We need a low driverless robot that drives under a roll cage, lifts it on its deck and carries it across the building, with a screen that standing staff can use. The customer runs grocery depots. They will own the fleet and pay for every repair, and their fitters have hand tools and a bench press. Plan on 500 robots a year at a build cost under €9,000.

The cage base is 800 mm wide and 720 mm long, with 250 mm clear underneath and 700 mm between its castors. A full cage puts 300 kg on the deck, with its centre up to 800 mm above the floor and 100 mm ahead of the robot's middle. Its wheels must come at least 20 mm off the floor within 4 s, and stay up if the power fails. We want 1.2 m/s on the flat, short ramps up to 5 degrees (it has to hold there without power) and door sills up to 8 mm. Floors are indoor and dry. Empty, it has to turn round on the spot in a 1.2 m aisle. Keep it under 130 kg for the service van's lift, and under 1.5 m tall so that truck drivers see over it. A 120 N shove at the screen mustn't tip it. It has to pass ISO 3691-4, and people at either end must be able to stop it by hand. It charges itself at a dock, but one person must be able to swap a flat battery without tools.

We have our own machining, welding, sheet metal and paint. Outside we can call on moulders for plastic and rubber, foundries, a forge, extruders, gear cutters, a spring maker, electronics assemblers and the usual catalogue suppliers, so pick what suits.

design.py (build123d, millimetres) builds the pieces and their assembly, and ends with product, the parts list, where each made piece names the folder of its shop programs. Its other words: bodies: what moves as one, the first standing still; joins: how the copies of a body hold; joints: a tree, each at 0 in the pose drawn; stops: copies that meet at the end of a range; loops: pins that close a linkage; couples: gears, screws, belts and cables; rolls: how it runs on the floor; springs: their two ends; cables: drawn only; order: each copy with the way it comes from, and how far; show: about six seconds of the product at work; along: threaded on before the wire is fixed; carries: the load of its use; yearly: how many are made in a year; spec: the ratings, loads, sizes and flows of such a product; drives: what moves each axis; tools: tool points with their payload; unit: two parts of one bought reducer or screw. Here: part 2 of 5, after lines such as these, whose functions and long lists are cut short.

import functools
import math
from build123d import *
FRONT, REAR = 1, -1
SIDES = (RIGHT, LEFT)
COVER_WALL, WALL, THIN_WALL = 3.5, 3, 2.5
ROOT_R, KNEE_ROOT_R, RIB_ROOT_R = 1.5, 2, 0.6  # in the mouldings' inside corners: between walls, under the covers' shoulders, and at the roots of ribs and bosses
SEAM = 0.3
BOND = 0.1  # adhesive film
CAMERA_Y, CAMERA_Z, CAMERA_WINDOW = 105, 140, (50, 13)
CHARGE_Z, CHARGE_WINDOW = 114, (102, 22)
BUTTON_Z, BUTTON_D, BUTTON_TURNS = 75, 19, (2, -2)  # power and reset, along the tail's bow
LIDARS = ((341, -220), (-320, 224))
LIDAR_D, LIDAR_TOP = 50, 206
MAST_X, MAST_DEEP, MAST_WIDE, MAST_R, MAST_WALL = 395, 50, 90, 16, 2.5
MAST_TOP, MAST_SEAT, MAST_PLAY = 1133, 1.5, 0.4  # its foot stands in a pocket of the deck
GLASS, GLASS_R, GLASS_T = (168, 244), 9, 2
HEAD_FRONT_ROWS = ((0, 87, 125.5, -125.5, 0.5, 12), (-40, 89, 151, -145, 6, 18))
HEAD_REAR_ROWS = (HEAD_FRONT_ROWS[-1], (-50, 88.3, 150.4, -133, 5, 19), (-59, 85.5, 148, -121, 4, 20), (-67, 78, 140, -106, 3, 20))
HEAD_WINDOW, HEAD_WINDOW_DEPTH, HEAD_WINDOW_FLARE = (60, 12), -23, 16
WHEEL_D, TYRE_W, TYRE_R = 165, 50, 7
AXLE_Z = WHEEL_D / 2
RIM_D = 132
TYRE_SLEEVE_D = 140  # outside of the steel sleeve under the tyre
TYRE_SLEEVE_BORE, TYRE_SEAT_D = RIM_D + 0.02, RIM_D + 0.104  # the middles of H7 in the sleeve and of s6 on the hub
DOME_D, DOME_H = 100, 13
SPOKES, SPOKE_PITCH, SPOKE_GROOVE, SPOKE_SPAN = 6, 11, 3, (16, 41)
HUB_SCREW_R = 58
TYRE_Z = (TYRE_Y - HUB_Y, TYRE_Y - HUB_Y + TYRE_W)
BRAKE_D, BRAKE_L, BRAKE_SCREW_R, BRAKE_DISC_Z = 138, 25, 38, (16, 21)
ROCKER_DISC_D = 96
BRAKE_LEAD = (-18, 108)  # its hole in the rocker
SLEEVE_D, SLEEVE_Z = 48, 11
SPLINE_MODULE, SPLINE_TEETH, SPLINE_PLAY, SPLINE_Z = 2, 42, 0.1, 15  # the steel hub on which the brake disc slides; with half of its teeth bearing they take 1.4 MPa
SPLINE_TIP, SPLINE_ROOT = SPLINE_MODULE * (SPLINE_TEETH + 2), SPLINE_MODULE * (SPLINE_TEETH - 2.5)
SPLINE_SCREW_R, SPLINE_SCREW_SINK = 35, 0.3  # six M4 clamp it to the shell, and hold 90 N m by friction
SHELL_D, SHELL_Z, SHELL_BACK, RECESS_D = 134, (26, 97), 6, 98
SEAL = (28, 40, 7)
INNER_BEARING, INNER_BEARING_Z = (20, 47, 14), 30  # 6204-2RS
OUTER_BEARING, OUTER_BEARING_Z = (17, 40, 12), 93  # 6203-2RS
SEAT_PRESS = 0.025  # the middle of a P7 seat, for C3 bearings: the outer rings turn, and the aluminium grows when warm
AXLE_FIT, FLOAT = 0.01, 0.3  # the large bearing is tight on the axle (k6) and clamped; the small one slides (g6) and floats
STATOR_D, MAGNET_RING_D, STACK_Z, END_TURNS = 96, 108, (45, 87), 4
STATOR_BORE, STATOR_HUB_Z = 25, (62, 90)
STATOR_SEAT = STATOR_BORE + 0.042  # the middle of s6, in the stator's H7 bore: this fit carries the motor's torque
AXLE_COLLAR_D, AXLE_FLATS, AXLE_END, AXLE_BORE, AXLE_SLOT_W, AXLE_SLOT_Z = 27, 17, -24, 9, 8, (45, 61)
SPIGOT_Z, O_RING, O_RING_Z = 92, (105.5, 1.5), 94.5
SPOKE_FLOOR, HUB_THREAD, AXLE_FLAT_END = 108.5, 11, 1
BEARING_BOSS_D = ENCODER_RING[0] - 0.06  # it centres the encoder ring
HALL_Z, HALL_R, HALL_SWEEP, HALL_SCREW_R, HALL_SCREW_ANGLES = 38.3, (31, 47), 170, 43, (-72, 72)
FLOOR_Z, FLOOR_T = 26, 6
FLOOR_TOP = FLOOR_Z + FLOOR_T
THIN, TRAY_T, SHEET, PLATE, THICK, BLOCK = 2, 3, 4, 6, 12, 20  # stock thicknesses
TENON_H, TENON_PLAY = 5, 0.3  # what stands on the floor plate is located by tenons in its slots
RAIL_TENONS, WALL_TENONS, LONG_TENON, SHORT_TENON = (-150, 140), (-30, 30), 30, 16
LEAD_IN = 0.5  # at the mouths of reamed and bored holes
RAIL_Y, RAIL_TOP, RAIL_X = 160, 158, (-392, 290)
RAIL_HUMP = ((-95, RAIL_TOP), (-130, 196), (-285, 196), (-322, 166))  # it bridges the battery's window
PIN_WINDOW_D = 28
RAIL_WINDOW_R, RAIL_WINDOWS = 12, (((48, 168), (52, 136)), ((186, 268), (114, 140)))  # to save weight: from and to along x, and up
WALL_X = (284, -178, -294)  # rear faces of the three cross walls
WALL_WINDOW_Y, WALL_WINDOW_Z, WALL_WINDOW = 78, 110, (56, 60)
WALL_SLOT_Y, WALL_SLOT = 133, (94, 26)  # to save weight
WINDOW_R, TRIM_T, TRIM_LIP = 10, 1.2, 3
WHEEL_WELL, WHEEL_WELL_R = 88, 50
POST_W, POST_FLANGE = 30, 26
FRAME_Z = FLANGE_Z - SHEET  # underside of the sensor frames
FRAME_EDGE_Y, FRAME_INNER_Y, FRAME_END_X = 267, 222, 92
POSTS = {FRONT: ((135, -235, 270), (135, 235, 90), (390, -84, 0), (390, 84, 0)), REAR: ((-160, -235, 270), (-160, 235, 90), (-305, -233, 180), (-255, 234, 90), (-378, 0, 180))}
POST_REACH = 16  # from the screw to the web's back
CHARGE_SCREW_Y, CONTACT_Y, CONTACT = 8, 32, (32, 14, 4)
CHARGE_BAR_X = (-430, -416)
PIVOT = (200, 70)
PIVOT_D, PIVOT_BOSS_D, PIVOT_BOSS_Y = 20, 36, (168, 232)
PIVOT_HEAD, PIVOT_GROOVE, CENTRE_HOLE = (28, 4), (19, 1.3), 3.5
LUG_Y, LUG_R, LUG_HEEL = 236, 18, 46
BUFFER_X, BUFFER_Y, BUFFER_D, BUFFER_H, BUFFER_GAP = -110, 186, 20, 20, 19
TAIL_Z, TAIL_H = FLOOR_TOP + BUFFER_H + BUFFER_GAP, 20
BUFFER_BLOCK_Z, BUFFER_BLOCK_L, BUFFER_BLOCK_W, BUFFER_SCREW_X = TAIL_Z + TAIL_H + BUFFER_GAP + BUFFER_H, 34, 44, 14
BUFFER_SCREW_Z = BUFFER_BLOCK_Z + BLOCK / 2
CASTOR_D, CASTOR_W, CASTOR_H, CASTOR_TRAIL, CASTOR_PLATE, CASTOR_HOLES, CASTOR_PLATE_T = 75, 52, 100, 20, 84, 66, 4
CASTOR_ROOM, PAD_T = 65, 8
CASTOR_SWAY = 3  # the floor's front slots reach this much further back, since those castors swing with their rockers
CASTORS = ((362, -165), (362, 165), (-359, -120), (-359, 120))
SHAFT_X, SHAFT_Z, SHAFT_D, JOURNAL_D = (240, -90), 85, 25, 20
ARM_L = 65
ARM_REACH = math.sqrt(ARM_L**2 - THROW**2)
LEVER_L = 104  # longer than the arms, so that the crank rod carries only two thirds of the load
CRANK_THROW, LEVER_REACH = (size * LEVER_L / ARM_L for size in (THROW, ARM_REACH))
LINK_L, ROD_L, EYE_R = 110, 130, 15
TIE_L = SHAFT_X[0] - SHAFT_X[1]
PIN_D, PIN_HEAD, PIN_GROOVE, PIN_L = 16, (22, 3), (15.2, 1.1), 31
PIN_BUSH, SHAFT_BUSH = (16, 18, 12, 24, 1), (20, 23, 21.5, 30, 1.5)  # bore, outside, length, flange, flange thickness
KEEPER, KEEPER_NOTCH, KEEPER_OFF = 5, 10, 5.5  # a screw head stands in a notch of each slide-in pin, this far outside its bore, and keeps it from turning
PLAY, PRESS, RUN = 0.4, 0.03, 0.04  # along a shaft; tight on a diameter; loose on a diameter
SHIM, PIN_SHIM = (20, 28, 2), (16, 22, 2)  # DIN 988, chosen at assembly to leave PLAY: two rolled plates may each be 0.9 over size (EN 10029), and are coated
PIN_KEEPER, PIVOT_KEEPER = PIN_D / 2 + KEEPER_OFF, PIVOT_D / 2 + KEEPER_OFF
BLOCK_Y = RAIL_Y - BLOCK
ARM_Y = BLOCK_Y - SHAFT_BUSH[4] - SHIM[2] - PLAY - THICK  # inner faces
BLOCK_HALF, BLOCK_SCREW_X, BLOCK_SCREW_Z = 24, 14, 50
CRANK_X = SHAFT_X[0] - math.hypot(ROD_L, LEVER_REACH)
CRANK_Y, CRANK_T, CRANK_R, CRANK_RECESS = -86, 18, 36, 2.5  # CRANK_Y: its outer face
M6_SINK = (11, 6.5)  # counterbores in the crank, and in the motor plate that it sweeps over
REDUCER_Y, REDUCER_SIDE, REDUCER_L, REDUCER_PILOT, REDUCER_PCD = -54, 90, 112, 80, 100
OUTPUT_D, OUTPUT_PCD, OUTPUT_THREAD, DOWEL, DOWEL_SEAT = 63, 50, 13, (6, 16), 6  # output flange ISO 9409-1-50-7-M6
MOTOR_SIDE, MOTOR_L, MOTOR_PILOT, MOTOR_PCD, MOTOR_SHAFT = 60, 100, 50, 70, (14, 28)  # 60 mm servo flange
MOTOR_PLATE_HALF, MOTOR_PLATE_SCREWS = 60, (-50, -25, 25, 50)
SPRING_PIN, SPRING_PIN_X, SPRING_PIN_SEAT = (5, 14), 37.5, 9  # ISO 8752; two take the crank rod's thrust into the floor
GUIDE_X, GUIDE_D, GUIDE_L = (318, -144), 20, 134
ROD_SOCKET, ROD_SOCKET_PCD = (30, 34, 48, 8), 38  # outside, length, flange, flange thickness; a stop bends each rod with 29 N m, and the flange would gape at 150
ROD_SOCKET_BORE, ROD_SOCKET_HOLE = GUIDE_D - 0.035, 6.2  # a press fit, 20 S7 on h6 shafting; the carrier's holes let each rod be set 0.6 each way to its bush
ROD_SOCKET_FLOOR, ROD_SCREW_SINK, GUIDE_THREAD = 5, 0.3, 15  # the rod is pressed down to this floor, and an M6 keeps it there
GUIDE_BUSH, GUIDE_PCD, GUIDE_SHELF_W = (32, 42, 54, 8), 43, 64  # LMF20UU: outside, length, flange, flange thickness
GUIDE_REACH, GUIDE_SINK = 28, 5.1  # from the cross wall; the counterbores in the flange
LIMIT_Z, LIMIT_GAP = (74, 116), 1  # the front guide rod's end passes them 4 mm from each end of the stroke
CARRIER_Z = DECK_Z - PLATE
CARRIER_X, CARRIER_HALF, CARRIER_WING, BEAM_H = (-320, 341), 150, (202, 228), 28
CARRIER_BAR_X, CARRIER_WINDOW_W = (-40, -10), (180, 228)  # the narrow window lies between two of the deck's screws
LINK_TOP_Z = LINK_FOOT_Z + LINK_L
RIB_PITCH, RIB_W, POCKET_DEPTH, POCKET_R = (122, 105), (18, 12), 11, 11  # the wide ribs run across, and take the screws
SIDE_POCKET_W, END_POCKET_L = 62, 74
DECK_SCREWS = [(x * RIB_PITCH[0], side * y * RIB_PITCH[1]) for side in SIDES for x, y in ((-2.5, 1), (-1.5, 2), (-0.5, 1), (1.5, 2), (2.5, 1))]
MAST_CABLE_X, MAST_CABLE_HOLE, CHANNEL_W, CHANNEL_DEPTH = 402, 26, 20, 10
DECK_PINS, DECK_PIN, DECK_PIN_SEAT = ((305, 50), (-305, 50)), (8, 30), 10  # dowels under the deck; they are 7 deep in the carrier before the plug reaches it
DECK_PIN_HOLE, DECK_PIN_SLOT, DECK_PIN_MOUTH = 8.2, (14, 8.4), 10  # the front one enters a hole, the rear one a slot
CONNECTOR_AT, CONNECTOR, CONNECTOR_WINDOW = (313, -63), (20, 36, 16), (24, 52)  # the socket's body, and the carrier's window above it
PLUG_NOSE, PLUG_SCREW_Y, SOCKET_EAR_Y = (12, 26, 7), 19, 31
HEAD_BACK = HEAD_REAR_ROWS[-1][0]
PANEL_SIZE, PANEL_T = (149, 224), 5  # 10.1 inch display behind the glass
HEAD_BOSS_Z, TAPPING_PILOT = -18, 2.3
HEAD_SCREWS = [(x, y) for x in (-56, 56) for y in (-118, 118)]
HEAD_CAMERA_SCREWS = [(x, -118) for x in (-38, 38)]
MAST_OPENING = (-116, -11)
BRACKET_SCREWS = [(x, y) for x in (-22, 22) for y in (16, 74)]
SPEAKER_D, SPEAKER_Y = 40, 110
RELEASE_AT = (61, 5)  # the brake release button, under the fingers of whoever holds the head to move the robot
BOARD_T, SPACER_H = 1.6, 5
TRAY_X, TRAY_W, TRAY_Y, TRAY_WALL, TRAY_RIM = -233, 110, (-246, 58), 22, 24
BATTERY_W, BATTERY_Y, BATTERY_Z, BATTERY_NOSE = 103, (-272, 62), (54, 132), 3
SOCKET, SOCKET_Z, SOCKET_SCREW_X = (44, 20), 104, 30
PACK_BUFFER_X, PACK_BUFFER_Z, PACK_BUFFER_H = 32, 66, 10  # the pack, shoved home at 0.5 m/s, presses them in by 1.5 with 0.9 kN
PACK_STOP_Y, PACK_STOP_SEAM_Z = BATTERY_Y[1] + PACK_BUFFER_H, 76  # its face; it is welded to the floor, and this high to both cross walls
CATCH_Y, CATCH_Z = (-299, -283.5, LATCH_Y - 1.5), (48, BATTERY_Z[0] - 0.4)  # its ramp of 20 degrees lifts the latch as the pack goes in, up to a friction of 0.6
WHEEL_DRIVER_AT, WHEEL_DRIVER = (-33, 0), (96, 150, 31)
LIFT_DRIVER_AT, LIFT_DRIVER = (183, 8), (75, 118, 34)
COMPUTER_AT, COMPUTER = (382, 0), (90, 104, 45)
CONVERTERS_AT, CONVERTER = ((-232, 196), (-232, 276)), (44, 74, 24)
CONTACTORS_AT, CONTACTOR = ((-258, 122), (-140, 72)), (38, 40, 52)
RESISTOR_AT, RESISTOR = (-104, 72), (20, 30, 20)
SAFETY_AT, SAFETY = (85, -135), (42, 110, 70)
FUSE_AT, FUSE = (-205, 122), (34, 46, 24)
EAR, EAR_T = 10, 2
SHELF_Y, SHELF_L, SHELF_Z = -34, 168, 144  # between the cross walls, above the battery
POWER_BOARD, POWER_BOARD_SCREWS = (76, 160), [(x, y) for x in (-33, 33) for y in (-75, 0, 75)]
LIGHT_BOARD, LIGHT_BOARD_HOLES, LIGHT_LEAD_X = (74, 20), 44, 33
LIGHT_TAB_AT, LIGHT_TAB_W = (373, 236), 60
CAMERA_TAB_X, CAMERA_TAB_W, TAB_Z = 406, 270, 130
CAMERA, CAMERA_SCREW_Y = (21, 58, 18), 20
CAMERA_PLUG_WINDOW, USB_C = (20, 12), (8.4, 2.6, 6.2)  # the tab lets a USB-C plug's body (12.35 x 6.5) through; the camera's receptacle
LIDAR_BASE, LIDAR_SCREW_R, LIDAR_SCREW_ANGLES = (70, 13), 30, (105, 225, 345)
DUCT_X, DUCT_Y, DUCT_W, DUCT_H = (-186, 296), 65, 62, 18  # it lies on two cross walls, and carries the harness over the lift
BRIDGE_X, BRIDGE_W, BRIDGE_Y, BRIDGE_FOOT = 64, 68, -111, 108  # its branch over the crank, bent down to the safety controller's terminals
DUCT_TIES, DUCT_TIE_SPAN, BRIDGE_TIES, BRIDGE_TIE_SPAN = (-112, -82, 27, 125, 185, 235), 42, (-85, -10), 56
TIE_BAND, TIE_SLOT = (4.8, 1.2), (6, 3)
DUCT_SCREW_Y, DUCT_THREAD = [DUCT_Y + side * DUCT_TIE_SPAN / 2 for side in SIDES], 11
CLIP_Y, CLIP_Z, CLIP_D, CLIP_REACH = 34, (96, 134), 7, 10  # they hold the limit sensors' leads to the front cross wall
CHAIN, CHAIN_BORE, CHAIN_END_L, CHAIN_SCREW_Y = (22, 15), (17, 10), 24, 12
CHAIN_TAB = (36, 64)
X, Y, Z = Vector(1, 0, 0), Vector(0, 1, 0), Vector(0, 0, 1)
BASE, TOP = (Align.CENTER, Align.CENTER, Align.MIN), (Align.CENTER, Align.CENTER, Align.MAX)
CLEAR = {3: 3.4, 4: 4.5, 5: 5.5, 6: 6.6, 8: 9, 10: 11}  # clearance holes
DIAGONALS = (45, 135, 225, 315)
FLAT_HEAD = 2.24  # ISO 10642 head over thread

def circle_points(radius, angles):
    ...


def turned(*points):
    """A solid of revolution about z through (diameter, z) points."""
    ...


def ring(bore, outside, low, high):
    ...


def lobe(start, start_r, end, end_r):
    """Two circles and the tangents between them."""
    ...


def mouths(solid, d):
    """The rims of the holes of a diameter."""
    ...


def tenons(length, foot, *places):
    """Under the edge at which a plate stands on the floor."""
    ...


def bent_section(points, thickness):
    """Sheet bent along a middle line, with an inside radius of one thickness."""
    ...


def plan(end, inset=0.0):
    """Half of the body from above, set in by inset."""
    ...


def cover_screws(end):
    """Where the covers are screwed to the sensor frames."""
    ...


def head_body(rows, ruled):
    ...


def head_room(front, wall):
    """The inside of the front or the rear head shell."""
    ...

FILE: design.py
def make_head_front():
    ledge = -GLASS_T - BOND - THIN_WALL
    with BuildPart() as room:
        add(head_room(True, THIN_WALL))
        fillet(room.faces().sort_by(Axis.Z)[-1].edges(), ROOT_R)
    with BuildPart() as shell:
        add(head_body(HEAD_FRONT_ROWS, True))
        add(room.part, mode=Mode.SUBTRACT)
        with BuildSketch():
            RectangleRounded(GLASS[0] + 2 * SEAM, GLASS[1] + 2 * SEAM, GLASS_R + SEAM)
        extrude(amount=-GLASS_T - BOND, mode=Mode.SUBTRACT)
        with BuildSketch():
            RectangleRounded(PANEL_SIZE[0] + 2, PANEL_SIZE[1] + 2, 2)
        extrude(amount=ledge - 1, mode=Mode.SUBTRACT)
        with Locations(*[(x, y, HEAD_BOSS_Z) for x, y in HEAD_SCREWS + HEAD_CAMERA_SCREWS]):
            Cone(3, 3.2, ledge - HEAD_BOSS_Z + 0.5, align=BASE)
            Cylinder(TAPPING_PILOT / 2, 12.5, align=BASE, mode=Mode.SUBTRACT)
        fillet(shell.edges().filter_by(lambda edge: edge.is_closed and abs(edge.center().Z - ledge) < 0.01), RIB_ROOT_R)
        with BuildSketch(Plane.XZ.offset(GLASS[1] / 2 + 4)):
            with Locations((0, HEAD_WINDOW_DEPTH)):
                RectangleRounded(HEAD_WINDOW[0] - 4, HEAD_WINDOW[1] - 4, 2)
        extrude(amount=20, taper=-HEAD_WINDOW_FLARE, mode=Mode.SUBTRACT)
    return shell.part


def head_tubes(grow):
    """Sunk wells through which the rear shell is screwed to the front one."""
    with BuildPart() as tubes:
        with Locations(*[(x, y, HEAD_BOSS_Z - (THIN_WALL if grow == 0 else 0)) for x, y in HEAD_SCREWS]):
            Cone(3.9 + grow, 3.2 + grow, 55, align=TOP)
    return tubes.part


def make_head_rear():
    outer = head_body(HEAD_REAR_ROWS, False)
    with BuildPart() as room:
        add(head_room(False, THIN_WALL))
        add(head_tubes(1.6), mode=Mode.SUBTRACT)
    with BuildPart() as posts:
        add(head_tubes(1.6))
        split(bisect_by=Plane.XY.offset(HEAD_REAR_ROWS[0][0] - 3))
    with BuildPart() as shell:
        add(outer)
        add(room.part, mode=Mode.SUBTRACT)
        add(posts.part)
        add(head_tubes(0), mode=Mode.SUBTRACT)
        with Locations(*HEAD_SCREWS):
            Hole(3.2 / 2, 80)
        with BuildSketch(Plane.XY.offset(HEAD_BACK - 1)):
            with Locations((0, sum(MAST_OPENING) / 2)):
                RectangleRounded(MAST_WIDE + 1, MAST_OPENING[1] - MAST_OPENING[0], MAST_R)
            with Locations(*BRACKET_SCREWS):
                Circle(4.5 / 2)
            with Locations(RELEASE_AT):
                Circle(BUTTON_D / 2 + 0.2)
            with Locations((0, SPEAKER_Y)), GridLocations(0, 5, 1, 5):
                SlotOverall(22, 2)
        extrude(amount=14, mode=Mode.SUBTRACT)
    return shell.part


# ---------------------------------------------------------------- chassis: laser-cut plates, MIG welded in a jig
def ears(at, size, turn=0, pairs=False):
    """The screws of an electrical unit that stands on the floor."""
    spots = [(x, side * (size[1] + EAR) / 2) for side in SIDES for x in ((-size[0] / 2 + 22, size[0] / 2 - 22) if pairs else (0,))]
    return [Vector(at) + Vector(spot).rotate(Axis.Z, turn) for spot in spots]


UNIT_SCREWS = [*ears(WHEEL_DRIVER_AT, WHEEL_DRIVER, pairs=True), *ears(LIFT_DRIVER_AT, LIFT_DRIVER, pairs=True), *ears(COMPUTER_AT, COMPUTER, pairs=True),
               *[p for at in CONVERTERS_AT for p in ears(at, CONVERTER, 90)], *[p for at in CONTACTORS_AT for p in ears(at, CONTACTOR)], *ears(FUSE_AT, FUSE), *ears(RESISTOR_AT, RESISTOR), *ears(SAFETY_AT, SAFETY, 90)]
LUG_TENON_X, CATCH_TENON = (LUG_R - LUG_HEEL) / 2, 12
CATCH_TENON_Y = CATCH_Y[2] - CATCH_TENON / 2
# Slots in the floor plate: middle, size along x, size along y
FLOOR_SLOTS = [*[((x, side * (RAIL_Y + PLATE / 2)), LONG_TENON, PLATE) for x in RAIL_TENONS for side in SIDES], *[((x + PLATE / 2, y), PLATE, LONG_TENON) for x in WALL_X for y in WALL_TENONS],
               *[((PIVOT[0] + LUG_TENON_X, side * (LUG_Y + THICK / 2)), LONG_TENON, THICK + 0.9) for side in SIDES], *[((x, side * (BLOCK_Y + BLOCK / 2 - 0.5)), SHORT_TENON, BLOCK + 1) for x in SHAFT_X for side in SIDES],
               *[(Vector(x, y) + X.rotate(Axis.Z, turn) * (POST_REACH - SHEET / 2), *(SHEET, SHORT_TENON)[::-1 if turn % 180 else 1]) for x, y, turn in POSTS[FRONT] + POSTS[REAR]],
               ((TRAY_X, CATCH_TENON_Y), BLOCK + 1, CATCH_TENON), ((TRAY_X, PACK_STOP_Y + PLATE / 2), LONG_TENON, PLATE)]


def make_floor_plate():
    with BuildPart() as plate:
        with BuildSketch():
            add([plan(end, COVER_WALL - 0.4) for end in (FRONT, REAR)])
            with Locations(*[(0, side * (PIVOT_BOSS_Y[0] + 100)) for side in SIDES]):
                RectangleRounded(2 * WHEEL_WELL, 200, WHEEL_WELL_R, mode=Mode.SUBTRACT)
            with Locations(*[(x + 50 - CASTOR_SWAY if x > 0 else x - 50, y) for x, y in CASTORS]):
                SlotCenterToCenter(100, 2 * CASTOR_ROOM, mode=Mode.SUBTRACT)
            for middle, along, across in FLOOR_SLOTS:
                with Locations(middle):
                    Rectangle(along + TENON_PLAY, across + TENON_PLAY, mode=Mode.SUBTRACT)
            with Locations(*UNIT_SCREWS):
                Circle(4 / 2, mode=Mode.SUBTRACT)
            with Locations(*[(CRANK_X + x, REDUCER_Y - THICK / 2) for x in MOTOR_PLATE_SCREWS]):
                Circle(CLEAR[6] / 2, mode=Mode.SUBTRACT)
            with Locations(*[(CRANK_X + side * SPRING_PIN_X, REDUCER_Y - THICK / 2) for side in SIDES]):
                Circle(SPRING_PIN[0] / 2, mode=Mode.SUBTRACT)
            with Locations(*[(BUFFER_X, side * BUFFER_Y) for side in SIDES]):
                Circle(6 / 2, mode=Mode.SUBTRACT)
        extrude(amount=FLOOR_T)
    return plate.part


def make_side_rail():
    heel, shelf = WALL_X[2], CASTOR_H + PAD_T
    with BuildPart() as rail:
        with BuildSketch():
            Polygon((heel, FLOOR_TOP), (RAIL_X[1], FLOOR_TOP), (RAIL_X[1], RAIL_TOP), *RAIL_HUMP, (RAIL_X[0], shelf + 12), (RAIL_X[0], shelf), (heel, shelf), align=None)
            add(tenons(LONG_TENON, FLOOR_TOP, *RAIL_TENONS))
            with Locations((SHAFT_X[1] - ARM_REACH, LINK_TOP_Z)):  # the rear link's pin goes in through it
                Circle(PIN_WINDOW_D / 2, mode=Mode.SUBTRACT)
            with Locations((TRAY_X, BATTERY_Z[0] - TRAY_T)):
                RectangleRounded(TRAY_W + 1, BATTERY_Z[1] - BATTERY_Z[0] + TRAY_T + 2, 3, align=(Align.CENTER, Align.MIN), mode=Mode.SUBTRACT)
            with Locations((0, AXLE_Z + 12)):  # the wheel's cables
                SlotOverall(84, 60, rotation=90, mode=Mode.SUBTRACT)
            for (rear, front), (low, high) in RAIL_WINDOWS:
                with Locations((rear, low)):
                    RectangleRounded(front - rear, high - low, RAIL_WINDOW_R, align=Align.MIN, mode=Mode.SUBTRACT)
            with Locations(PIVOT):
                Circle(PIVOT_D / 2, mode=Mode.SUBTRACT)
            with Locations(*[(x, BLOCK_SCREW_Z) for x in SHAFT_X]), GridLocations(2 * BLOCK_SCREW_X, 0, 2, 1):
                Circle(CLEAR[8] / 2, mode=Mode.SUBTRACT)
            with Locations((BUFFER_X, BUFFER_SCREW_Z)), GridLocations(2 * BUFFER_SCREW_X, 0, 2, 1):
                Circle(6 / 2, mode=Mode.SUBTRACT)
        extrude(amount=PLATE)
        chamfer(mouths(rail, PIVOT_D), LEAD_IN)
    return rail.part


def make_cross_wall():
    with BuildPart() as wall:
        with BuildSketch():
            with Locations((0, FLOOR_TOP)):
                Rectangle(2 * RAIL_Y, RAIL_TOP - FLOOR_TOP, align=(Align.CENTER, Align.MIN))
            add(tenons(LONG_TENON, FLOOR_TOP, *WALL_TENONS))
            with Locations(*[(side * WALL_WINDOW_Y, WALL_WINDOW_Z) for side in SIDES]):
                RectangleRounded(*WALL_WINDOW, WINDOW_R, mode=Mode.SUBTRACT)
            with Locations(*[(side * WALL_SLOT_Y, (FLOOR_TOP + RAIL_TOP) / 2) for side in SIDES]):
                SlotOverall(*WALL_SLOT, rotation=90, mode=Mode.SUBTRACT)
            with Locations(*[(0, z) for z in LIMIT_Z]):
                Circle(8 / 2, mode=Mode.SUBTRACT)
            with Locations(*[(CLIP_Y - CLIP_REACH, z) for z in CLIP_Z]):
                Circle(4 / 2, mode=Mode.SUBTRACT)
        extrude(amount=PLATE)
        with Locations(*[Location((y, RAIL_TOP, PLATE / 2), (-90, 0, 0)) for y in DUCT_SCREW_Y]):
            Hole(3 / 2, DUCT_THREAD)
    return wall.part


def make_castor_shelf():
    x, y = CASTORS[3]
    rear, half = x - CASTOR_PLATE / 2, RAIL_Y + PLATE + 8
    with BuildPart() as shelf:
        with BuildSketch() as outline:
            side = [(WALL_X[2], half), (rear, half), (rear, y - CASTOR_PLATE / 2 - 4), (x + 20, y - CASTOR_PLATE / 2 - 4)]
            Polygon(*side, *[(a, -b) for a, b in side[::-1]], align=None)
            fillet([v for v in outline.vertices() if v.X < WALL_X[2] - 1], 8)
            with Locations(*CASTORS[2:]), GridLocations(CASTOR_HOLES, CASTOR_HOLES, 2, 2):
                Circle(8 / 2, mode=Mode.SUBTRACT)
            with Locations((WALL_X[2], WALL_WINDOW_Y)):  # room for the window's trim
                RectangleRounded(16, WALL_WINDOW[0] + 14, 4, mode=Mode.SUBTRACT)
        extrude(amount=PAD_T)
    return shelf.part


def make_guide_shelf():
    with BuildPart() as shelf:
        with BuildSketch() as outline:
            Rectangle(2 * GUIDE_REACH, GUIDE_SHELF_W)
            fillet(outline.vertices().group_by(Axis.X)[-1], 14)
            Circle((GUIDE_BUSH[0] + RUN) / 2, mode=Mode.SUBTRACT)
            with PolarLocations(GUIDE_PCD / 2, 4, 45):
                Circle(5 / 2, mode=Mode.SUBTRACT)
        extrude(amount=THICK)
        chamfer(max(mouths(shelf, GUIDE_BUSH[0] + RUN), key=lambda edge: edge.center().Z), LEAD_IN)
    return shelf.part


def make_pivot_lug():
    foot = FLOOR_TOP - PIVOT[1]
    with BuildPart() as lug:
        with BuildSketch() as outline:
            Polygon((-LUG_HEEL, foot), (LUG_R, foot), (LUG_R, 22), (-LUG_R, 22), align=None)
            fillet(outline.vertices().group_by(Axis.Y)[-1], 16)
            add(tenons(LONG_TENON, foot, LUG_TENON_X))
            Circle(PIVOT_D / 2, mode=Mode.SUBTRACT)
            with Locations((0, -PIVOT_KEEPER)):
                Circle(KEEPER / 2, mode=Mode.SUBTRACT)
        extrude(amount=THICK)
        chamfer(mouths(lug, PIVOT_D), LEAD_IN)
    return lug.part


def make_latch_catch():
    """Drawn across the robot; the battery's latch drops behind it."""
    (outer, crest, inner), (low, high) = CATCH_Y, CATCH_Z
    with BuildPart() as catch:
        with BuildSketch():
            Polygon((outer, FLOOR_TOP), (inner, FLOOR_TOP), (inner, high), (crest, high), (outer, low), align=None)
            add(tenons(CATCH_TENON, FLOOR_TOP, CATCH_TENON_Y))
        extrude(amount=BLOCK)
    return catch.part


def make_frame_post():
    """Its origin is on the floor, under the screw of its flange."""
    web, top = POST_REACH - SHEET / 2, FRAME_Z - FLOOR_TOP - SHEET / 2
    with BuildPart() as post:
        with BuildSketch(Plane.XZ):
            add(bent_section([(web, 0), (web, top), (POST_REACH - POST_FLANGE, top)], SHEET))
        extrude(amount=POST_W / 2, both=True)
        with Locations((web, 0)):
            Box(SHEET, SHORT_TENON, TENON_H, align=TOP)
        with Locations((0, 0, top)):
            Hole(4 / 2, SHEET)
        with BuildSketch(Plane.YZ.offset(web)):
            with Locations((0, CHARGE_Z - FLOOR_TOP)), GridLocations(2 * CHARGE_SCREW_Y, 0, 2, 1):
                Circle(4 / 2)
        extrude(amount=SHEET, both=True, mode=Mode.SUBTRACT)
    return post.part


def make_battery_tray():
    low, half = BATTERY_Z[0] - TRAY_T / 2, (TRAY_W - TRAY_T) / 2
    with BuildPart() as tray:
        with BuildSketch(Plane.XZ.offset(-TRAY_Y[1])):
            add(bent_section([(-half, BATTERY_Z[0] + TRAY_WALL), (-half, low), (half, low), (half, BATTERY_Z[0] + TRAY_WALL)], TRAY_T))
        extrude(amount=TRAY_Y[1] - TRAY_Y[0])
        with BuildSketch(Plane.XY.offset(low)):  # the pack slides on the two runners beside this window
            with Locations((0, sum(TRAY_Y) / 2)):
                SlotOverall(TRAY_Y[1] - TRAY_Y[0] - 2 * TRAY_RIM, TRAY_W - 2 * TRAY_RIM, rotation=90)
        extrude(amount=TRAY_T, both=True, mode=Mode.SUBTRACT)
    return tray.part


def make_pack_stop():
    """It carries the battery's buffers and socket. Like the latch's catch it stands in a slot of the floor plate, which sets the distance between the two."""
    neck, top = SOCKET_SCREW_X + 10, SOCKET_Z + SOCKET[1]
    half = [(TRAY_W / 2, FLOOR_TOP), (TRAY_W / 2, PACK_STOP_SEAM_Z), (neck, PACK_STOP_SEAM_Z + 6), (neck, top)]
    with BuildPart() as stop:
        with BuildSketch() as outline:
            Polygon(*half, *[(-x, z) for x, z in half[::-1]], align=None)
            fillet(outline.vertices().group_by(Axis.Y)[-1], 6)
            add(tenons(LONG_TENON, FLOOR_TOP, 0))
            with Locations((0, SOCKET_Z)):
                RectangleRounded(SOCKET[0] + 3, SOCKET[1] + 3, 3, mode=Mode.SUBTRACT)
                with GridLocations(2 * SOCKET_SCREW_X, 0, 2, 1):
                    Circle(3 / 2, mode=Mode.SUBTRACT)
            with Locations((0, PACK_BUFFER_Z)), GridLocations(2 * PACK_BUFFER_X, 0, 2, 1):
                Circle(6 / 2, mode=Mode.SUBTRACT)
        extrude(amount=PLATE)
    return stop.part


DUCT_SCREWS = [(x + PLATE / 2, y) for x in WALL_X[:2] for y in DUCT_SCREW_Y]


def make_cable_duct():
    """An aluminium channel with slots for cable ties. Its branch shields the safety controller's leads from the crank."""
    (rear, front), mid, top = DUCT_X, THIN / 2, DUCT_H
    inner, outer = (DUCT_Y + side * (DUCT_W - THIN) / 2 for side in SIDES)
    with BuildPart() as duct:
        with BuildSketch(Plane.YZ.offset(rear)):
            add(bent_section([(inner, top), (inner, mid), (outer, mid), (outer, top)], THIN))
        extrude(amount=front - rear)
        with Locations((BRIDGE_X, inner + 1.5 * THIN, 0)):  # the inner wall is open at the branch
            Box(BRIDGE_W + 8, 4 * THIN, top, align=(Align.CENTER, Align.MAX, Align.MIN), mode=Mode.SUBTRACT)
        with BuildSketch(Plane.YZ.offset(BRIDGE_X)):
            add(bent_section([(DUCT_Y, mid), (BRIDGE_Y + mid, mid), (BRIDGE_Y + mid, BRIDGE_FOOT - RAIL_TOP)], THIN))
        extrude(amount=BRIDGE_W / 2, both=True)
        with BuildSketch():
            with Locations(*[(x, DUCT_Y + side * (DUCT_TIE_SPAN - TIE_SLOT[1]) / 2) for x in DUCT_TIES for side in SIDES]):
                Rectangle(*TIE_SLOT)
            with Locations(*[(BRIDGE_X + side * (BRIDGE_TIE_SPAN - TIE_SLOT[1]) / 2, y) for y in BRIDGE_TIES for side in SIDES]):
                Rectangle(*TIE_SLOT, rotation=90)
            with Locations(*DUCT_SCREWS):
                SlotOverall(CLEAR[3] + 2, CLEAR[3])
        extrude(amount=THIN, mode=Mode.SUBTRACT)
    return duct.part


def make_chain_tab():
    """It holds an end of the energy chain; its origin lies between the two screws."""
    wide, long = CHAIN_TAB
    with BuildPart() as plate:
        with BuildSketch():
            with Locations((0, (long - CHAIN_END_L) / 2)):
                RectangleRounded(wide, long, 1)
            with GridLocations(2 * CHAIN_SCREW_Y, 0, 2, 1):
                Circle(4 / 2, mode=Mode.SUBTRACT)
        extrude(amount=PLATE)
    return plate.part


def tab(width):
    """A tab bent down from a sensor frame; its origin is the start of the bend, on the frame's underside."""
    with BuildPart() as flange:
        with BuildSketch(Plane.XZ):
            add(bent_section([(-6, SHEET / 2), (1.5 * SHEET, SHEET / 2), (1.5 * SHEET, TAB_Z - FRAME_Z)], SHEET))
        extrude(amount=width / 2, both=True)
    return flange.part


def lidar_screws(end):
    x, y = LIDARS[end == REAR]
    return [(x + end * a, y - end * b) for a, b in circle_points(LIDAR_SCREW_R, LIDAR_SCREW_ANGLES)]


def frame_plate(end, edge, inner):
    """A U-shaped plate under the top cover: edge and inner are the left halves of its outlines."""
    half = [(FRAME_END_X, FRAME_INNER_Y), (FRAME_END_X, FRAME_EDGE_Y), *edge]
    hollow = [(FRAME_END_X - 1, FRAME_INNER_Y), *inner]
    both = lambda points: [(end * x, y) for x, y in points + [(x, -y) for x, y in points[::-1]]]
    with BuildPart() as plate:
        with BuildSketch():
            Polygon(*both(half[1:]), align=None)
            Polygon(*both(hollow), align=None, mode=Mode.SUBTRACT)
            with Locations(LIDARS[end == REAR]):
                Circle(LIDAR_D / 2 + 0.5, mode=Mode.SUBTRACT)
            with Locations(*cover_screws(end)):
                Circle(4 / 2, mode=Mode.SUBTRACT)
            with Locations(*[post[:2] for post in POSTS[end]]):
                Circle(CLEAR[4] / 2, mode=Mode.SUBTRACT)
        extrude(amount=SHEET)
        with Locations(*[(x, y, SHEET) for x, y in lidar_screws(end)]):
            CounterSinkHole(CLEAR[3] / 2, 3 * FLAT_HEAD / 2, counter_sink_angle=90)
    return plate.part


def light_tab(side):
    return Location((LIGHT_TAB_AT[0], side * LIGHT_TAB_AT[1], 0), (0, 0, side * 45))

def make_front_frame():
    reach = sum(LIGHT_TAB_AT)
    edge = [(reach - FRAME_EDGE_Y, FRAME_EDGE_Y), (396, reach - 396), (CAMERA_TAB_X, CAMERA_TAB_W / 2 + 8)]
    with BuildPart() as frame:
        add(frame_plate(FRONT, edge, [(250, FRAME_INNER_Y), (352, 130)]))
        with Locations((CAMERA_TAB_X, 0)):
            add(tab(CAMERA_TAB_W))
            with Locations(*[Location((1.5 * SHEET, side * CAMERA_Y + y, CAMERA_Z - FRAME_Z), (0, 90, 0)) for side in SIDES for y in (-CAMERA_SCREW_Y, CAMERA_SCREW_Y)]):
                Hole(CLEAR[3] / 2, SHEET)
        with BuildSketch(Plane.YZ.offset(CAMERA_TAB_X + 1.5 * SHEET)):
            with Locations((0, CAMERA_Z - FRAME_Z)), GridLocations(2 * CAMERA_Y, 0, 2, 1):
                RectangleRounded(*CAMERA_PLUG_WINDOW, 2)
        extrude(amount=SHEET, both=True, mode=Mode.SUBTRACT)
        with Locations(*[light_tab(side) for side in SIDES]):
            add(tab(LIGHT_TAB_W))
            with Locations(*[Location((1.5 * SHEET, y * LIGHT_BOARD_HOLES / 2, CAMERA_Z - FRAME_Z), (0, 90, 0)) for y in SIDES]):
                Hole(3 / 2, SHEET)
    return frame.part


def make_rear_frame():
    return frame_plate(REAR, [(318, FRAME_EDGE_Y), (370, 226), (388, 150), (396, 50)], [(232, FRAME_INNER_Y), (285, 182), (332, 176), (345, 130)])


def make_board_shelf():
    with BuildPart() as shelf:
        with BuildSketch():
            Rectangle(TRAY_W, SHELF_L)
            with Locations(*POWER_BOARD_SCREWS):
                Circle(3 / 2, mode=Mode.SUBTRACT)
        extrude(amount=TRAY_T)
    return shelf.part


def make_charge_block():
    """Acetal carrier of the two charging contacts."""
    web, (face, back), half, neck = POSTS[REAR][-1][0] - POST_REACH, CHARGE_BAR_X, CHARGE_WINDOW[0] / 2 - 1, POST_W / 2 + 1
    with BuildPart() as block:
        with BuildSketch() as outline:
            side = [(face, half), (back, half), (back, neck), (web, neck)]
            Polygon(*side, *[(x, -y) for x, y in side[::-1]], align=None)
            fillet([v for v in outline.vertices() if abs(v.X - back) < 0.1], 5)
        extrude(amount=BLOCK)
        with Locations(*[Location((face, side * CONTACT_Y, BLOCK / 2), (0, -90, 0)) for side in SIDES]):
            Hole(CLEAR[4] / 2)
        with Locations(*[Location((face, side * CHARGE_SCREW_Y, BLOCK / 2), (0, -90, 0)) for side in SIDES]):  # sunk, out of the dock's reach
            CounterSinkHole(CLEAR[4] / 2, 4 * FLAT_HEAD / 2, counter_sink_angle=90)
    return block.part


def make_charge_contact():
    with BuildPart() as contact:
        with BuildSketch():
            RectangleRounded(*CONTACT[:2], 3)
        extrude(amount=CONTACT[2])
        with Locations((0, 0, CONTACT[2])):
            CounterSinkHole(CLEAR[4] / 2, 4 * FLAT_HEAD / 2, counter_sink_angle=90)
    return contact.part


# ---------------------------------------------------------------- rockers
BRAKE_SCREWS = circle_points(BRAKE_SCREW_R, (90, 210, 330))


def make_rocker_arm():
    """The axle is behind the pivot, the front castor ahead of it; the tail plays between two buffers."""
    castor, pad, tail = CASTORS[0][0], CASTOR_H + PAD_T, BUFFER_X - 14
    neck = castor - CASTOR_ROOM - 8
    with BuildPart() as arm:
        with BuildSketch() as outline:
            Polygon((tail, TAIL_Z), (BUFFER_X + 18, TAIL_Z), (-20, AXLE_Z - 22), (PIVOT[0], PIVOT[1] - 34), (neck, pad), (castor + 18, pad), (castor + 18, pad + 14), (neck, pad + 30),
                    (PIVOT[0], PIVOT[1] + 34), (-20, AXLE_Z + 26), (BUFFER_X + 18, TAIL_Z + TAIL_H), (tail, TAIL_Z + TAIL_H), align=None)
            fillet([v for v in outline.vertices() if abs(v.X - PIVOT[0]) < 0.1], 60)
            with Locations((0, AXLE_Z)):
                Circle(ROCKER_DISC_D / 2)
                with Locations(*BRAKE_SCREWS):
                    Circle(CLEAR[5] / 2, mode=Mode.SUBTRACT)
            with Locations(PIVOT):
                Circle(PIVOT_BOSS_D / 2 + 0.1, mode=Mode.SUBTRACT)
            with Locations(BRAKE_LEAD):
                Circle(7 / 2, mode=Mode.SUBTRACT)
        extrude(amount=THICK)
        with BuildSketch():
            with Locations((0, AXLE_Z)):
                Circle(INNER_BEARING[0] / 2 + 0.15)
                Rectangle(AXLE_FLATS + 0.2, 30, mode=Mode.INTERSECT)
        extrude(amount=THICK, mode=Mode.SUBTRACT)
    return arm.part


def make_rocker_boss():
    length, bore = PIVOT_BOSS_Y[1] - PIVOT_BOSS_Y[0], SHAFT_BUSH[1]
    return turned((bore + 1, 0), (PIVOT_BOSS_D - 1, 0), (PIVOT_BOSS_D, 0.5), (PIVOT_BOSS_D, length - 0.5), (PIVOT_BOSS_D - 1, length), (bore + 1, length), (bore, length - 0.5), (bore, 0.5))


def make_castor_pad():
    with BuildPart() as pad:
        with BuildSketch():
            RectangleRounded(CASTOR_PLATE, CASTOR_PLATE, (CASTOR_PLATE - CASTOR_HOLES) / 2)
            with GridLocations(CASTOR_HOLES, CASTOR_HOLES, 2, 2):
                Circle(8 / 2, mode=Mode.SUBTRACT)
        extrude(amount=PAD_T)
    return pad.part


def make_buffer_block():
    """Its origin is on the rail's face; y points outward."""
    with BuildPart() as block:
        with Locations((0, BUFFER_BLOCK_L / 2)):
            Box(BUFFER_BLOCK_W, BUFFER_BLOCK_L, BLOCK, align=BASE)
        with Locations((0, BUFFER_Y - RAIL_Y - PLATE, BLOCK)):
            Hole(6 / 2)
        with Locations(*[Location((side * BUFFER_SCREW_X, 0, BLOCK / 2), (90, 0, 0)) for side in SIDES]):
            Hole(CLEAR[6] / 2)
    return block.part


def headed_pin(head, steps, groove, length, centre=0):
    """A pin under a head, along +z: steps of (diameter, end), a circlip groove (diameter, start, width) and the depth of a centre hole."""
    d = steps[-1][0]
    points, start = [(0, -head[1]), (head[0] - 1, -head[1]), (head[0], 0.5 - head[1]), (head[0], 0)], 0
    for size, end in steps[:-1]:
        points, start = points + [(size, start), (size, end)], end
    root, at, width = groove
    return turned(*points, (d, start), (d, at), (root, at), (root, at + width), (d, at + width), (d, length - 0.6), (d - 1.2, length), *[(2 * centre * math.tan(math.pi / 6), length)] * bool(centre), (0, length - centre))


PIVOT_GRIP = LUG_Y + THICK - RAIL_Y + SHIM[2] + PLAY
PIVOT_L = PIVOT_GRIP + 4.1


def notched(pin, head, keeper):
    with BuildPart() as solid:
        add(pin)
        with Locations((keeper, 0)):
            Cylinder(KEEPER_NOTCH / 2, head[1], align=TOP, mode=Mode.SUBTRACT)
    return solid.part


def make_pivot_pin():
    """It slides through lug, rocker and rail, and is captive between its head and a circlip."""
    return notched(headed_pin(PIVOT_HEAD, [(PIVOT_D - RUN, PIVOT_GRIP)], (PIVOT_GROOVE[0], PIVOT_GRIP, PIVOT_GROOVE[1]), PIVOT_L, CENTRE_HOLE), PIVOT_HEAD, PIVOT_KEEPER)


# ---------------------------------------------------------------- hub motors
def make_wheel_axle():
    bore, outer, (hub, hub_end) = INNER_BEARING[0], OUTER_BEARING[0] - AXLE_FIT, STATOR_HUB_Z
    collar, tip = INNER_BEARING_Z + INNER_BEARING[2], OUTER_BEARING_Z + OUTER_BEARING[2]
    with BuildPart() as axle:
        add(turned((0, AXLE_END), (bore - 2, AXLE_END), (bore, AXLE_END + 1), (bore, INNER_BEARING_Z), (bore + AXLE_FIT, INNER_BEARING_Z), (bore + AXLE_FIT, collar),
                   (AXLE_COLLAR_D, collar), (AXLE_COLLAR_D, hub), (STATOR_SEAT, hub), (STATOR_SEAT, hub_end - 1),
                   (STATOR_BORE - 1, hub_end), (OUTER_BEARING[0] + 5, hub_end), (OUTER_BEARING[0] + 5, OUTER_BEARING_Z - FLOAT), (outer, OUTER_BEARING_Z - FLOAT), (outer, tip - 0.6), (outer - 1.2, tip), (0, tip)))
        with Locations(*[(side * (AXLE_FLATS / 2 + 5), 0, AXLE_FLAT_END) for side in SIDES]):  # flats that hold it in the rocker
            Box(10, 30, 30, align=TOP, mode=Mode.SUBTRACT)
        add(turned((0, AXLE_END), (AXLE_BORE, AXLE_END), (AXLE_BORE, AXLE_SLOT_Z[1] - 6), (0, AXLE_SLOT_Z[1] - 6 + 0.3 * AXLE_BORE)), mode=Mode.SUBTRACT)
        with BuildSketch(Plane.YZ):  # the cable's way to the windings
            with Locations((0, sum(AXLE_SLOT_Z) / 2)):
                SlotOverall(AXLE_SLOT_Z[1] - AXLE_SLOT_Z[0], AXLE_SLOT_W, rotation=90)
        extrude(amount=AXLE_COLLAR_D, mode=Mode.SUBTRACT)
    return axle.part


def make_axle_spacer():
    bore, outside = INNER_BEARING[0] + 0.1, SEAL[0]
    return turned((bore, 0), (outside - 1.2, 0), (outside, 1), (outside, INNER_BEARING_Z - 1), (outside - 1.2, INNER_BEARING_Z), (bore, INNER_BEARING_Z))


HUB_SCREWS, SPLINE_SCREWS = (circle_points(radius, range(0, 360, 360 // SPOKES)) for radius in (HUB_SCREW_R, SPLINE_SCREW_R))
SPLINE_SCREW_Z = SHELL_Z[0] + SHELL_BACK - SPLINE_SCREW_SINK


def spline(root, tip, play):
    """Involute teeth of 20 degrees between two diameters, thinned by play."""
    pitch, involute = SPLINE_MODULE * SPLINE_TEETH, lambda angle: math.tan(angle) - angle
    half = lambda d: (math.pi * SPLINE_MODULE / 2 - play) / pitch + involute(math.radians(20)) - involute(math.acos(pitch * math.cos(math.radians(20)) / d))
    with BuildSketch() as outline:
        with BuildLine():
            for k in range(SPLINE_TEETH):
                flank = lambda tooth, side: [X.rotate(Axis.Z, 360 * tooth / SPLINE_TEETH + side * math.degrees(half(d))) * (d / 2) for d in (root, pitch - SPLINE_MODULE / 2, tip)]
                rising, falling = flank(k, -1), flank(k, 1)[::-1]
                ThreePointArc(*rising)
                RadiusArc(rising[-1], falling[0], -tip / 2)
                ThreePointArc(*falling)
                Line(falling[-1], flank(k + 1, -1)[0])
        make_face()
    return outline.sketch


def make_brake_hub():
    """The brake disc slides on its teeth. It is centred on the shell's sleeve and screwed to the shell's back."""
    with BuildPart() as hub:
        with BuildSketch(Plane.XY.offset(SPLINE_Z)):
            add(spline(SPLINE_ROOT, SPLINE_TIP, SPLINE_PLAY))
            Circle(SLEEVE_D / 2, mode=Mode.SUBTRACT)
            with Locations(*SPLINE_SCREWS):
                Circle(4 / 2, mode=Mode.SUBTRACT)
        extrude(amount=SHELL_Z[0] - SPLINE_Z)
        chamfer(mouths(hub, SLEEVE_D), LEAD_IN)
    return hub.part


def make_hub_shell():
    (back, rim), seat, boss = SHELL_Z, INNER_BEARING[1] - SEAT_PRESS, INNER_BEARING_Z + INNER_BEARING[2]
    with BuildPart() as shell:
        add(turned((SEAL[1] + 1, SLEEVE_Z), (SLEEVE_D - 1, SLEEVE_Z), (SLEEVE_D - RUN, SLEEVE_Z + 0.5), (SLEEVE_D - RUN, back), (SHELL_D - 2, back), (SHELL_D, back + 1), (SHELL_D, TYRE_Z[0]), (TYRE_SEAT_D, TYRE_Z[0]), (TYRE_SEAT_D, rim - 0.5), (RIM_D - 1, rim),
                   (MAGNET_RING_D + 1, rim), (MAGNET_RING_D, rim - 0.8), (MAGNET_RING_D, STACK_Z[0]), (RECESS_D, STACK_Z[0]), (RECESS_D, back + SHELL_BACK), (BEARING_BOSS_D, back + SHELL_BACK), (BEARING_BOSS_D, boss),
                   (seat + 1, boss), (seat, boss - 0.5), (seat, INNER_BEARING_Z), (SEAL[1] - 4, INNER_BEARING_Z), (SEAL[1] - 4, SLEEVE_Z + SEAL[2]), (SEAL[1], SLEEVE_Z + SEAL[2]), (SEAL[1], SLEEVE_Z + 0.5)))
        with Locations(*[(x, y, back + SHELL_BACK) for x, y in SPLINE_SCREWS]):
            CounterSinkHole(CLEAR[4] / 2, 4 * FLAT_HEAD / 2 + SPLINE_SCREW_SINK, counter_sink_angle=90)
        with Locations(*[(x, y, rim) for x, y in HUB_SCREWS]):
            Hole(4 / 2, HUB_THREAD)
    return shell.part


def make_hub_cover():
    rim, face, seat, floor = SHELL_Z[1], TYRE_Z[1], OUTER_BEARING[1] - SEAT_PRESS, OUTER_BEARING_Z + OUTER_BEARING[2]
    spigot, root, edge, crown, shoulder = MAGNET_RING_D - 0.1, O_RING[0] + 0.1, RIM_D - 0.4, face + DOME_H, OUTER_BEARING[1] / 2 - 4  # the tyre's sleeve draws the shell's rim in by up to 0.06
    with BuildPart() as cover:
        with BuildSketch(Plane.XZ):
            with BuildLine():
                flank = [(DOME_D / 2, face), (edge / 2 - 1, face), (edge / 2, face - 1), (edge / 2, rim), (spigot / 2, rim), (spigot / 2, O_RING_Z + 1), (root / 2, O_RING_Z + 1), (root / 2, O_RING_Z - 1), (spigot / 2, O_RING_Z - 1),
                         (spigot / 2, SPIGOT_Z + 0.5), (spigot / 2 - 0.5, SPIGOT_Z), (seat / 2 + 0.5, SPIGOT_Z), (seat / 2, SPIGOT_Z + 0.5), (seat / 2, floor), (shoulder, floor), (shoulder, floor + 1), (0, floor + 1),
                         (0, crown), (9, crown), (11, crown - 1.5)]
                Polyline(*flank)
                RadiusArc(flank[-1], (DOME_D / 2 - 7, crown - 5.5), 240)
                RadiusArc((DOME_D / 2 - 7, crown - 5.5), flank[0], 12)
            make_face()
        revolve()
        with BuildSketch(Plane.XY.offset(SPOKE_FLOOR)):
            with PolarLocations(sum(SPOKE_SPAN) / 2, SPOKES, 180 / SPOKES), GridLocations(0, SPOKE_PITCH, 1, 2):
                SlotCenterToCenter(SPOKE_SPAN[1] - SPOKE_SPAN[0], SPOKE_GROOVE)
        extrude(amount=DOME_H, mode=Mode.SUBTRACT)
        with Locations(*[(x, y, face) for x, y in HUB_SCREWS]):
            CounterSinkHole(CLEAR[4] / 2, 4 * FLAT_HEAD / 2, counter_sink_angle=90)
    return cover.part


def make_tyre_sleeve():
    """It comes off the hub with its worn tyre, under a bench press."""
    return ring(TYRE_SLEEVE_BORE, TYRE_SLEEVE_D, *TYRE_Z)


def make_tyre():
    with BuildPart() as tyre:
        add(ring(TYRE_SLEEVE_D + BOND, WHEEL_D, *TYRE_Z))
        fillet([e for e in tyre.edges().filter_by(GeomType.CIRCLE) if e.radius > TYRE_SLEEVE_D / 2 + 1], TYRE_R)
    return tyre.part


HALL_SCREWS = circle_points(HALL_SCREW_R, HALL_SCREW_ANGLES)


def make_hall_board():
    with BuildPart() as board:
        with BuildSketch(Plane.XZ.rotated((0, 0, -HALL_SWEEP / 2))):
            with Locations((sum(HALL_R) / 2, BOARD_T / 2)):
                Rectangle(HALL_R[1] - HALL_R[0], BOARD_T)
        revolve(revolution_arc=HALL_SWEEP)
        with Locations(*HALL_SCREWS):
            Hole(3.2 / 2, 2 * BOARD_T)
    return board.part


# ---------------------------------------------------------------- lift
def coupler(length, shank):
    """A bar with a bushed eye at each end."""
    with BuildPart() as bar:
        with BuildSketch() as outline:
            with Locations((length / 2, 0)):
                Rectangle(length, shank)
            with Locations((0, 0), (length, 0)):
                Circle(EYE_R)
            fillet([v for v in outline.vertices() if abs(abs(v.Y) - shank / 2) < 0.01], 12)
            with Locations((0, 0), (length, 0)):
                Circle(PIN_BUSH[1] / 2, mode=Mode.SUBTRACT)
        extrude(amount=THICK)
        chamfer(mouths(bar, PIN_BUSH[1]), LEAD_IN)
    return bar.part


def make_lift_link():
    return coupler(LINK_L, 20)


def make_tie_rod():
    return coupler(TIE_L, 18)


def make_crank_rod():
    return coupler(ROD_L, 22)


def make_drive_lever():
    with BuildPart() as lever:
        with BuildSketch():
            add(lobe((0, 0), 24, (LEVER_L, 0), EYE_R))
            Circle(SHAFT_D / 2 + 0.1, mode=Mode.SUBTRACT)
            with Locations((LEVER_L, 0)):
                Circle(PIN_D / 2, mode=Mode.SUBTRACT)
            with Locations((LEVER_L - PIN_KEEPER, 0)):
                Circle(KEEPER / 2, mode=Mode.SUBTRACT)
        extrude(amount=THICK)
        chamfer(mouths(lever, PIN_D), LEAD_IN)
    return lever.part


def make_lift_arm():
    """A bell crank: one arm raises a link, the other takes the tie rod."""
    with BuildPart() as arm:
        with BuildSketch():
            for tip in ((-ARM_L, 0), (0, ARM_L)):
                add(lobe((0, 0), 22, tip, EYE_R))
            Polygon((0, 0), (0, ARM_L * 0.7), (-ARM_L * 0.7, 0), align=None)
            Circle(JOURNAL_D / 2 + 0.1, mode=Mode.SUBTRACT)
            with Locations((-ARM_L, 0), (0, ARM_L)):
                Circle(PIN_D / 2, mode=Mode.SUBTRACT)
        extrude(amount=THICK)
        chamfer(mouths(arm, PIN_D), LEAD_IN)
    return arm.part


def make_lift_shaft():
    end, journal = RAIL_Y - 1, JOURNAL_D - RUN
    half = [(0, end), (journal - 2, end), (journal, end - 1), (journal, ARM_Y), (SHAFT_D, ARM_Y)]
    return turned(*[(d, -z) for d, z in half], *half[::-1])


def make_bearing_block():
    """It stands on the floor with its tenon in a slot, and is screwed to the rail."""
    foot = FLOOR_TOP - SHAFT_Z
    with BuildPart() as block:
        with BuildSketch() as outline:
            with Locations((0, foot)):
                Rectangle(2 * BLOCK_HALF, BLOCK_HALF - foot, align=(Align.CENTER, Align.MIN))
            fillet(outline.vertices().group_by(Axis.Y)[-1], 20)
            add(tenons(SHORT_TENON, foot, 0))
            Circle(SHAFT_BUSH[1] / 2, mode=Mode.SUBTRACT)
            with Locations((0, BLOCK_SCREW_Z - SHAFT_Z)), GridLocations(2 * BLOCK_SCREW_X, 0, 2, 1):
                Circle(8 / 2, mode=Mode.SUBTRACT)
        extrude(amount=BLOCK)
        chamfer(mouths(block, SHAFT_BUSH[1]), LEAD_IN)
    return block.part


PIN_GRIP = 2 * THICK + PIN_BUSH[4] + PIN_SHIM[2] + 2 * PLAY


def make_link_pin():
    return headed_pin(PIN_HEAD, [(PIN_D + PRESS, THICK), (PIN_D - RUN, PIN_GRIP)], (PIN_GROOVE[0], PIN_GRIP, PIN_GROOVE[1]), PIN_L)


def make_slip_pin():
    """For the joints that are closed in the robot: it slides in by hand, and is captive between its head and a circlip."""
    return notched(headed_pin(PIN_HEAD, [(PIN_D - RUN, PIN_GRIP)], (PIN_GROOVE[0], PIN_GRIP, PIN_GROOVE[1]), PIN_L), PIN_HEAD, PIN_KEEPER)


CRANK_SCREWS = circle_points(OUTPUT_PCD / 2, (45, 90, 135, 225, 270, 315))
DOWEL_AT = (-OUTPUT_PCD / 2, 0)


def make_crank():
    """A disc that is centred on the gearbox's flange and screwed to it. The pin lies along +x, the dowel opposite."""
    with BuildPart() as crank:
        with BuildSketch():
            add(lobe((0, 0), CRANK_R, (CRANK_THROW, 0), EYE_R + 2))
        extrude(amount=CRANK_T)
        with Locations((0, 0, CRANK_T)):
            Hole(OUTPUT_D / 2, CRANK_RECESS)
        chamfer(max(mouths(crank, OUTPUT_D), key=lambda edge: edge.center().Z), LEAD_IN)
        with Locations((CRANK_THROW, 0, CRANK_T)):
            CounterBoreHole(PIN_D / 2, PIN_HEAD[0] / 2 + 0.5, CRANK_T - THICK)
        chamfer(max(mouths(crank, PIN_D), key=lambda edge: edge.center().Z), LEAD_IN)
        with Locations(DOWEL_AT):
            Hole(DOWEL[0] / 2)
        with Locations(*[Location(point, (180, 0, 0)) for point in CRANK_SCREWS]):
            CounterBoreHole(CLEAR[6] / 2, M6_SINK[0] / 2, M6_SINK[1])
    return crank.part


REDUCER_SCREWS = circle_points(REDUCER_PCD / 2, DIAGONALS)
MOTOR_SCREWS = circle_points(MOTOR_PCD / 2, DIAGONALS)


def make_motor_plate():
    foot, pin = FLOOR_TOP - SHAFT_Z, SPRING_PIN[0]
    with BuildPart() as plate:
        with BuildSketch() as outline:
            Polygon((-MOTOR_PLATE_HALF, foot), (MOTOR_PLATE_HALF, foot), (REDUCER_SIDE / 2 + 2, REDUCER_SIDE / 2 + 2), (-REDUCER_SIDE / 2 - 2, REDUCER_SIDE / 2 + 2), align=None)
            fillet(outline.vertices().group_by(Axis.Y)[-1], 10)
            Circle((REDUCER_PILOT + RUN) / 2, mode=Mode.SUBTRACT)
        extrude(amount=THICK)
        with Locations(*[(x, y, THICK) for x, y in REDUCER_SCREWS]):
            CounterBoreHole(CLEAR[6] / 2, M6_SINK[0] / 2, M6_SINK[1])
        chamfer(min(mouths(plate, REDUCER_PILOT + RUN), key=lambda edge: edge.center().Z), LEAD_IN)
        with Locations(*[Location((x, foot, THICK / 2), (90, 0, 0)) for x in MOTOR_PLATE_SCREWS]):
            Hole(6 / 2, 14)
        with Locations(*[Location((side * SPRING_PIN_X, foot, THICK / 2), (90, 0, 0)) for side in SIDES]):
            add(turned((0, 0), (pin, 0), (pin, -SPRING_PIN_SEAT), (0, -SPRING_PIN_SEAT - 0.3 * pin)), mode=Mode.SUBTRACT)
    return plate.part


def make_guide_rod():
    d, top = GUIDE_D - 0.01, -ROD_SOCKET_FLOOR
    return turned((0, -GUIDE_L), (d - 2, -GUIDE_L), (d, 1.5 - GUIDE_L), (d, top - 1.5), (d - 2, top), (6, top), (6, top - GUIDE_THREAD), (0, top - GUIDE_THREAD))


ROD_SOCKET_HOLES = circle_points(ROD_SOCKET_PCD / 2, DIAGONALS)
ROD_SOCKET_SCREWS = [(x + a, b) for x in GUIDE_X for a, b in ROD_SOCKET_HOLES]


def make_rod_socket():
    """The guide rod is pressed into it. Its flange lies on z = 0, against a bare patch of the carrier's underside."""
    (outside, length, flange, lip), bore = ROD_SOCKET, ROD_SOCKET_BORE
    with BuildPart() as socket:
        add(turned((0, 0), (flange - 1, 0), (flange, -0.5), (flange, -lip), (outside, -lip), (outside, 0.5 - length), (outside - 1, -length), (bore + 1, -length), (bore, 0.5 - length), (bore, -ROD_SOCKET_FLOOR), (0, -ROD_SOCKET_FLOOR)))
        CounterSinkHole(CLEAR[6] / 2, 6 * FLAT_HEAD / 2 + ROD_SCREW_SINK, ROD_SOCKET_FLOOR, counter_sink_angle=90)
        with Locations(*ROD_SOCKET_HOLES):
            Hole(5 / 2, lip)
    return socket.part


def make_carrier_plate():
    (rear, front), (wing_x, wing_y), (narrow, wide) = CARRIER_X, CARRIER_WING, CARRIER_WINDOW_W
    half = [(front, CARRIER_HALF), (wing_x + 40, CARRIER_HALF), (wing_x, wing_y), (wing_x - 38, wing_y), (wing_x - 78, CARRIER_HALF)]
    half += [(-x, y) for x, y in half[:0:-1]] + [(rear, CARRIER_HALF)]
    with BuildPart() as plate:
        with BuildSketch() as outline:
            Polygon(*half, *[(x, -y) for x, y in half[::-1]], align=None)
            fillet(outline.vertices(), 10)
            for low, high, width in ((rear + 40, GUIDE_X[1] - 34, wide), (GUIDE_X[1] + 34, CARRIER_BAR_X[0], narrow), (CARRIER_BAR_X[1], GUIDE_X[0] - 44, wide)):
                with Locations(((low + high) / 2, 0)):
                    RectangleRounded(high - low, width, 20, mode=Mode.SUBTRACT)
            with Locations(*DECK_SCREWS):
                Circle(6 / 2, mode=Mode.SUBTRACT)
            with Locations(CONNECTOR_AT):
                RectangleRounded(*CONNECTOR_WINDOW, 3, mode=Mode.SUBTRACT)
                with GridLocations(0, 2 * SOCKET_EAR_Y, 1, 2):
                    Circle(3 / 2, mode=Mode.SUBTRACT)
            with Locations(DECK_PINS[1]):
                SlotOverall(*DECK_PIN_SLOT, mode=Mode.SUBTRACT)
            with Locations(*ROD_SOCKET_SCREWS):
                Circle(ROD_SOCKET_HOLE / 2, mode=Mode.SUBTRACT)
        extrude(amount=PLATE)
        with Locations((*DECK_PINS[0], PLATE)):
            CounterSinkHole(DECK_PIN_HOLE / 2, DECK_PIN_MOUTH / 2, counter_sink_angle=90)
    return plate.part


def make_carrier_beam():
    (rear, front), low, tip = CARRIER_X, CARRIER_Z - BEAM_H, LINK_TOP_Z - EYE_R
    pins = [x - ARM_REACH for x in SHAFT_X[::-1]]
    lugs = [point for x in pins for point in ((x - 36, low), (x - 10, tip), (x + 10, tip), (x + 36, low))]
    with BuildPart() as beam:
        with BuildSketch() as outline:
            Polygon((rear + 10, CARRIER_Z), (rear + 10, low + 14), *lugs, (front - 10, low + 14), (front - 10, CARRIER_Z), align=None)
            fillet([v for v in outline.vertices() if v.Y < low + 1], 14)
            with Locations(*[(x, LINK_TOP_Z) for x in pins]):
                Circle(PIN_D / 2, mode=Mode.SUBTRACT)
            with Locations(*[(x, LINK_TOP_Z + PIN_KEEPER) for x in pins]):
                Circle(KEEPER / 2, mode=Mode.SUBTRACT)
        extrude(amount=THICK)
        chamfer(mouths(beam, PIN_D), LEAD_IN)
    return beam.part


# ---------------------------------------------------------------- deck and mast
POCKET = (RIB_PITCH[0] - RIB_W[0], RIB_PITCH[1] - RIB_W[1])
POCKET_COLUMNS, POCKET_ROWS = ([(k - (count - 1) / 2) * pitch for k in range(count)] for count, pitch in zip((5, 4), RIB_PITCH))
END_POCKET_X, SIDE_POCKET_Y = POCKET_COLUMNS[-1] + (RIB_PITCH[0] + RIB_W[0] + END_POCKET_L) / 2, POCKET_ROWS[-1] + (RIB_PITCH[1] + RIB_W[1] + SIDE_POCKET_W) / 2
# Size and places; the deck stays solid round the mast
POCKETS = {"pocket": (POCKET, [(x, y) for x in POCKET_COLUMNS for y in POCKET_ROWS]),
           "side pocket": ((POCKET[0], SIDE_POCKET_W), [(x, side * SIDE_POCKET_Y) for side in SIDES for x in POCKET_COLUMNS]),
           "end pocket": ((END_POCKET_L, POCKET[1]), [*[(-END_POCKET_X, y) for y in POCKET_ROWS], *[(END_POCKET_X, side * POCKET_ROWS[-1]) for side in SIDES]])}
GUIDE_RELIEF = (14, 4)  # for the heads of the rod sockets' screws
CHANNEL = (Vector(CONNECTOR_AT), Vector(MAST_CABLE_X, 0))  # the cables' way from the connector to the mast
PLUG_SCREWS, PLUG_THREAD = [(CONNECTOR_AT[0], CONNECTOR_AT[1] + side * PLUG_SCREW_Y) for side in SIDES], 10
MAST_POCKET = (MAST_DEEP + 2 * MAST_PLAY, MAST_WIDE + 2 * MAST_PLAY, MAST_R + MAST_PLAY)


def channel_plan():
    with BuildSketch() as outline:
        SlotCenterPoint((CHANNEL[0] + CHANNEL[1]) / 2, CHANNEL[1], CHANNEL_W)
    return outline.face()
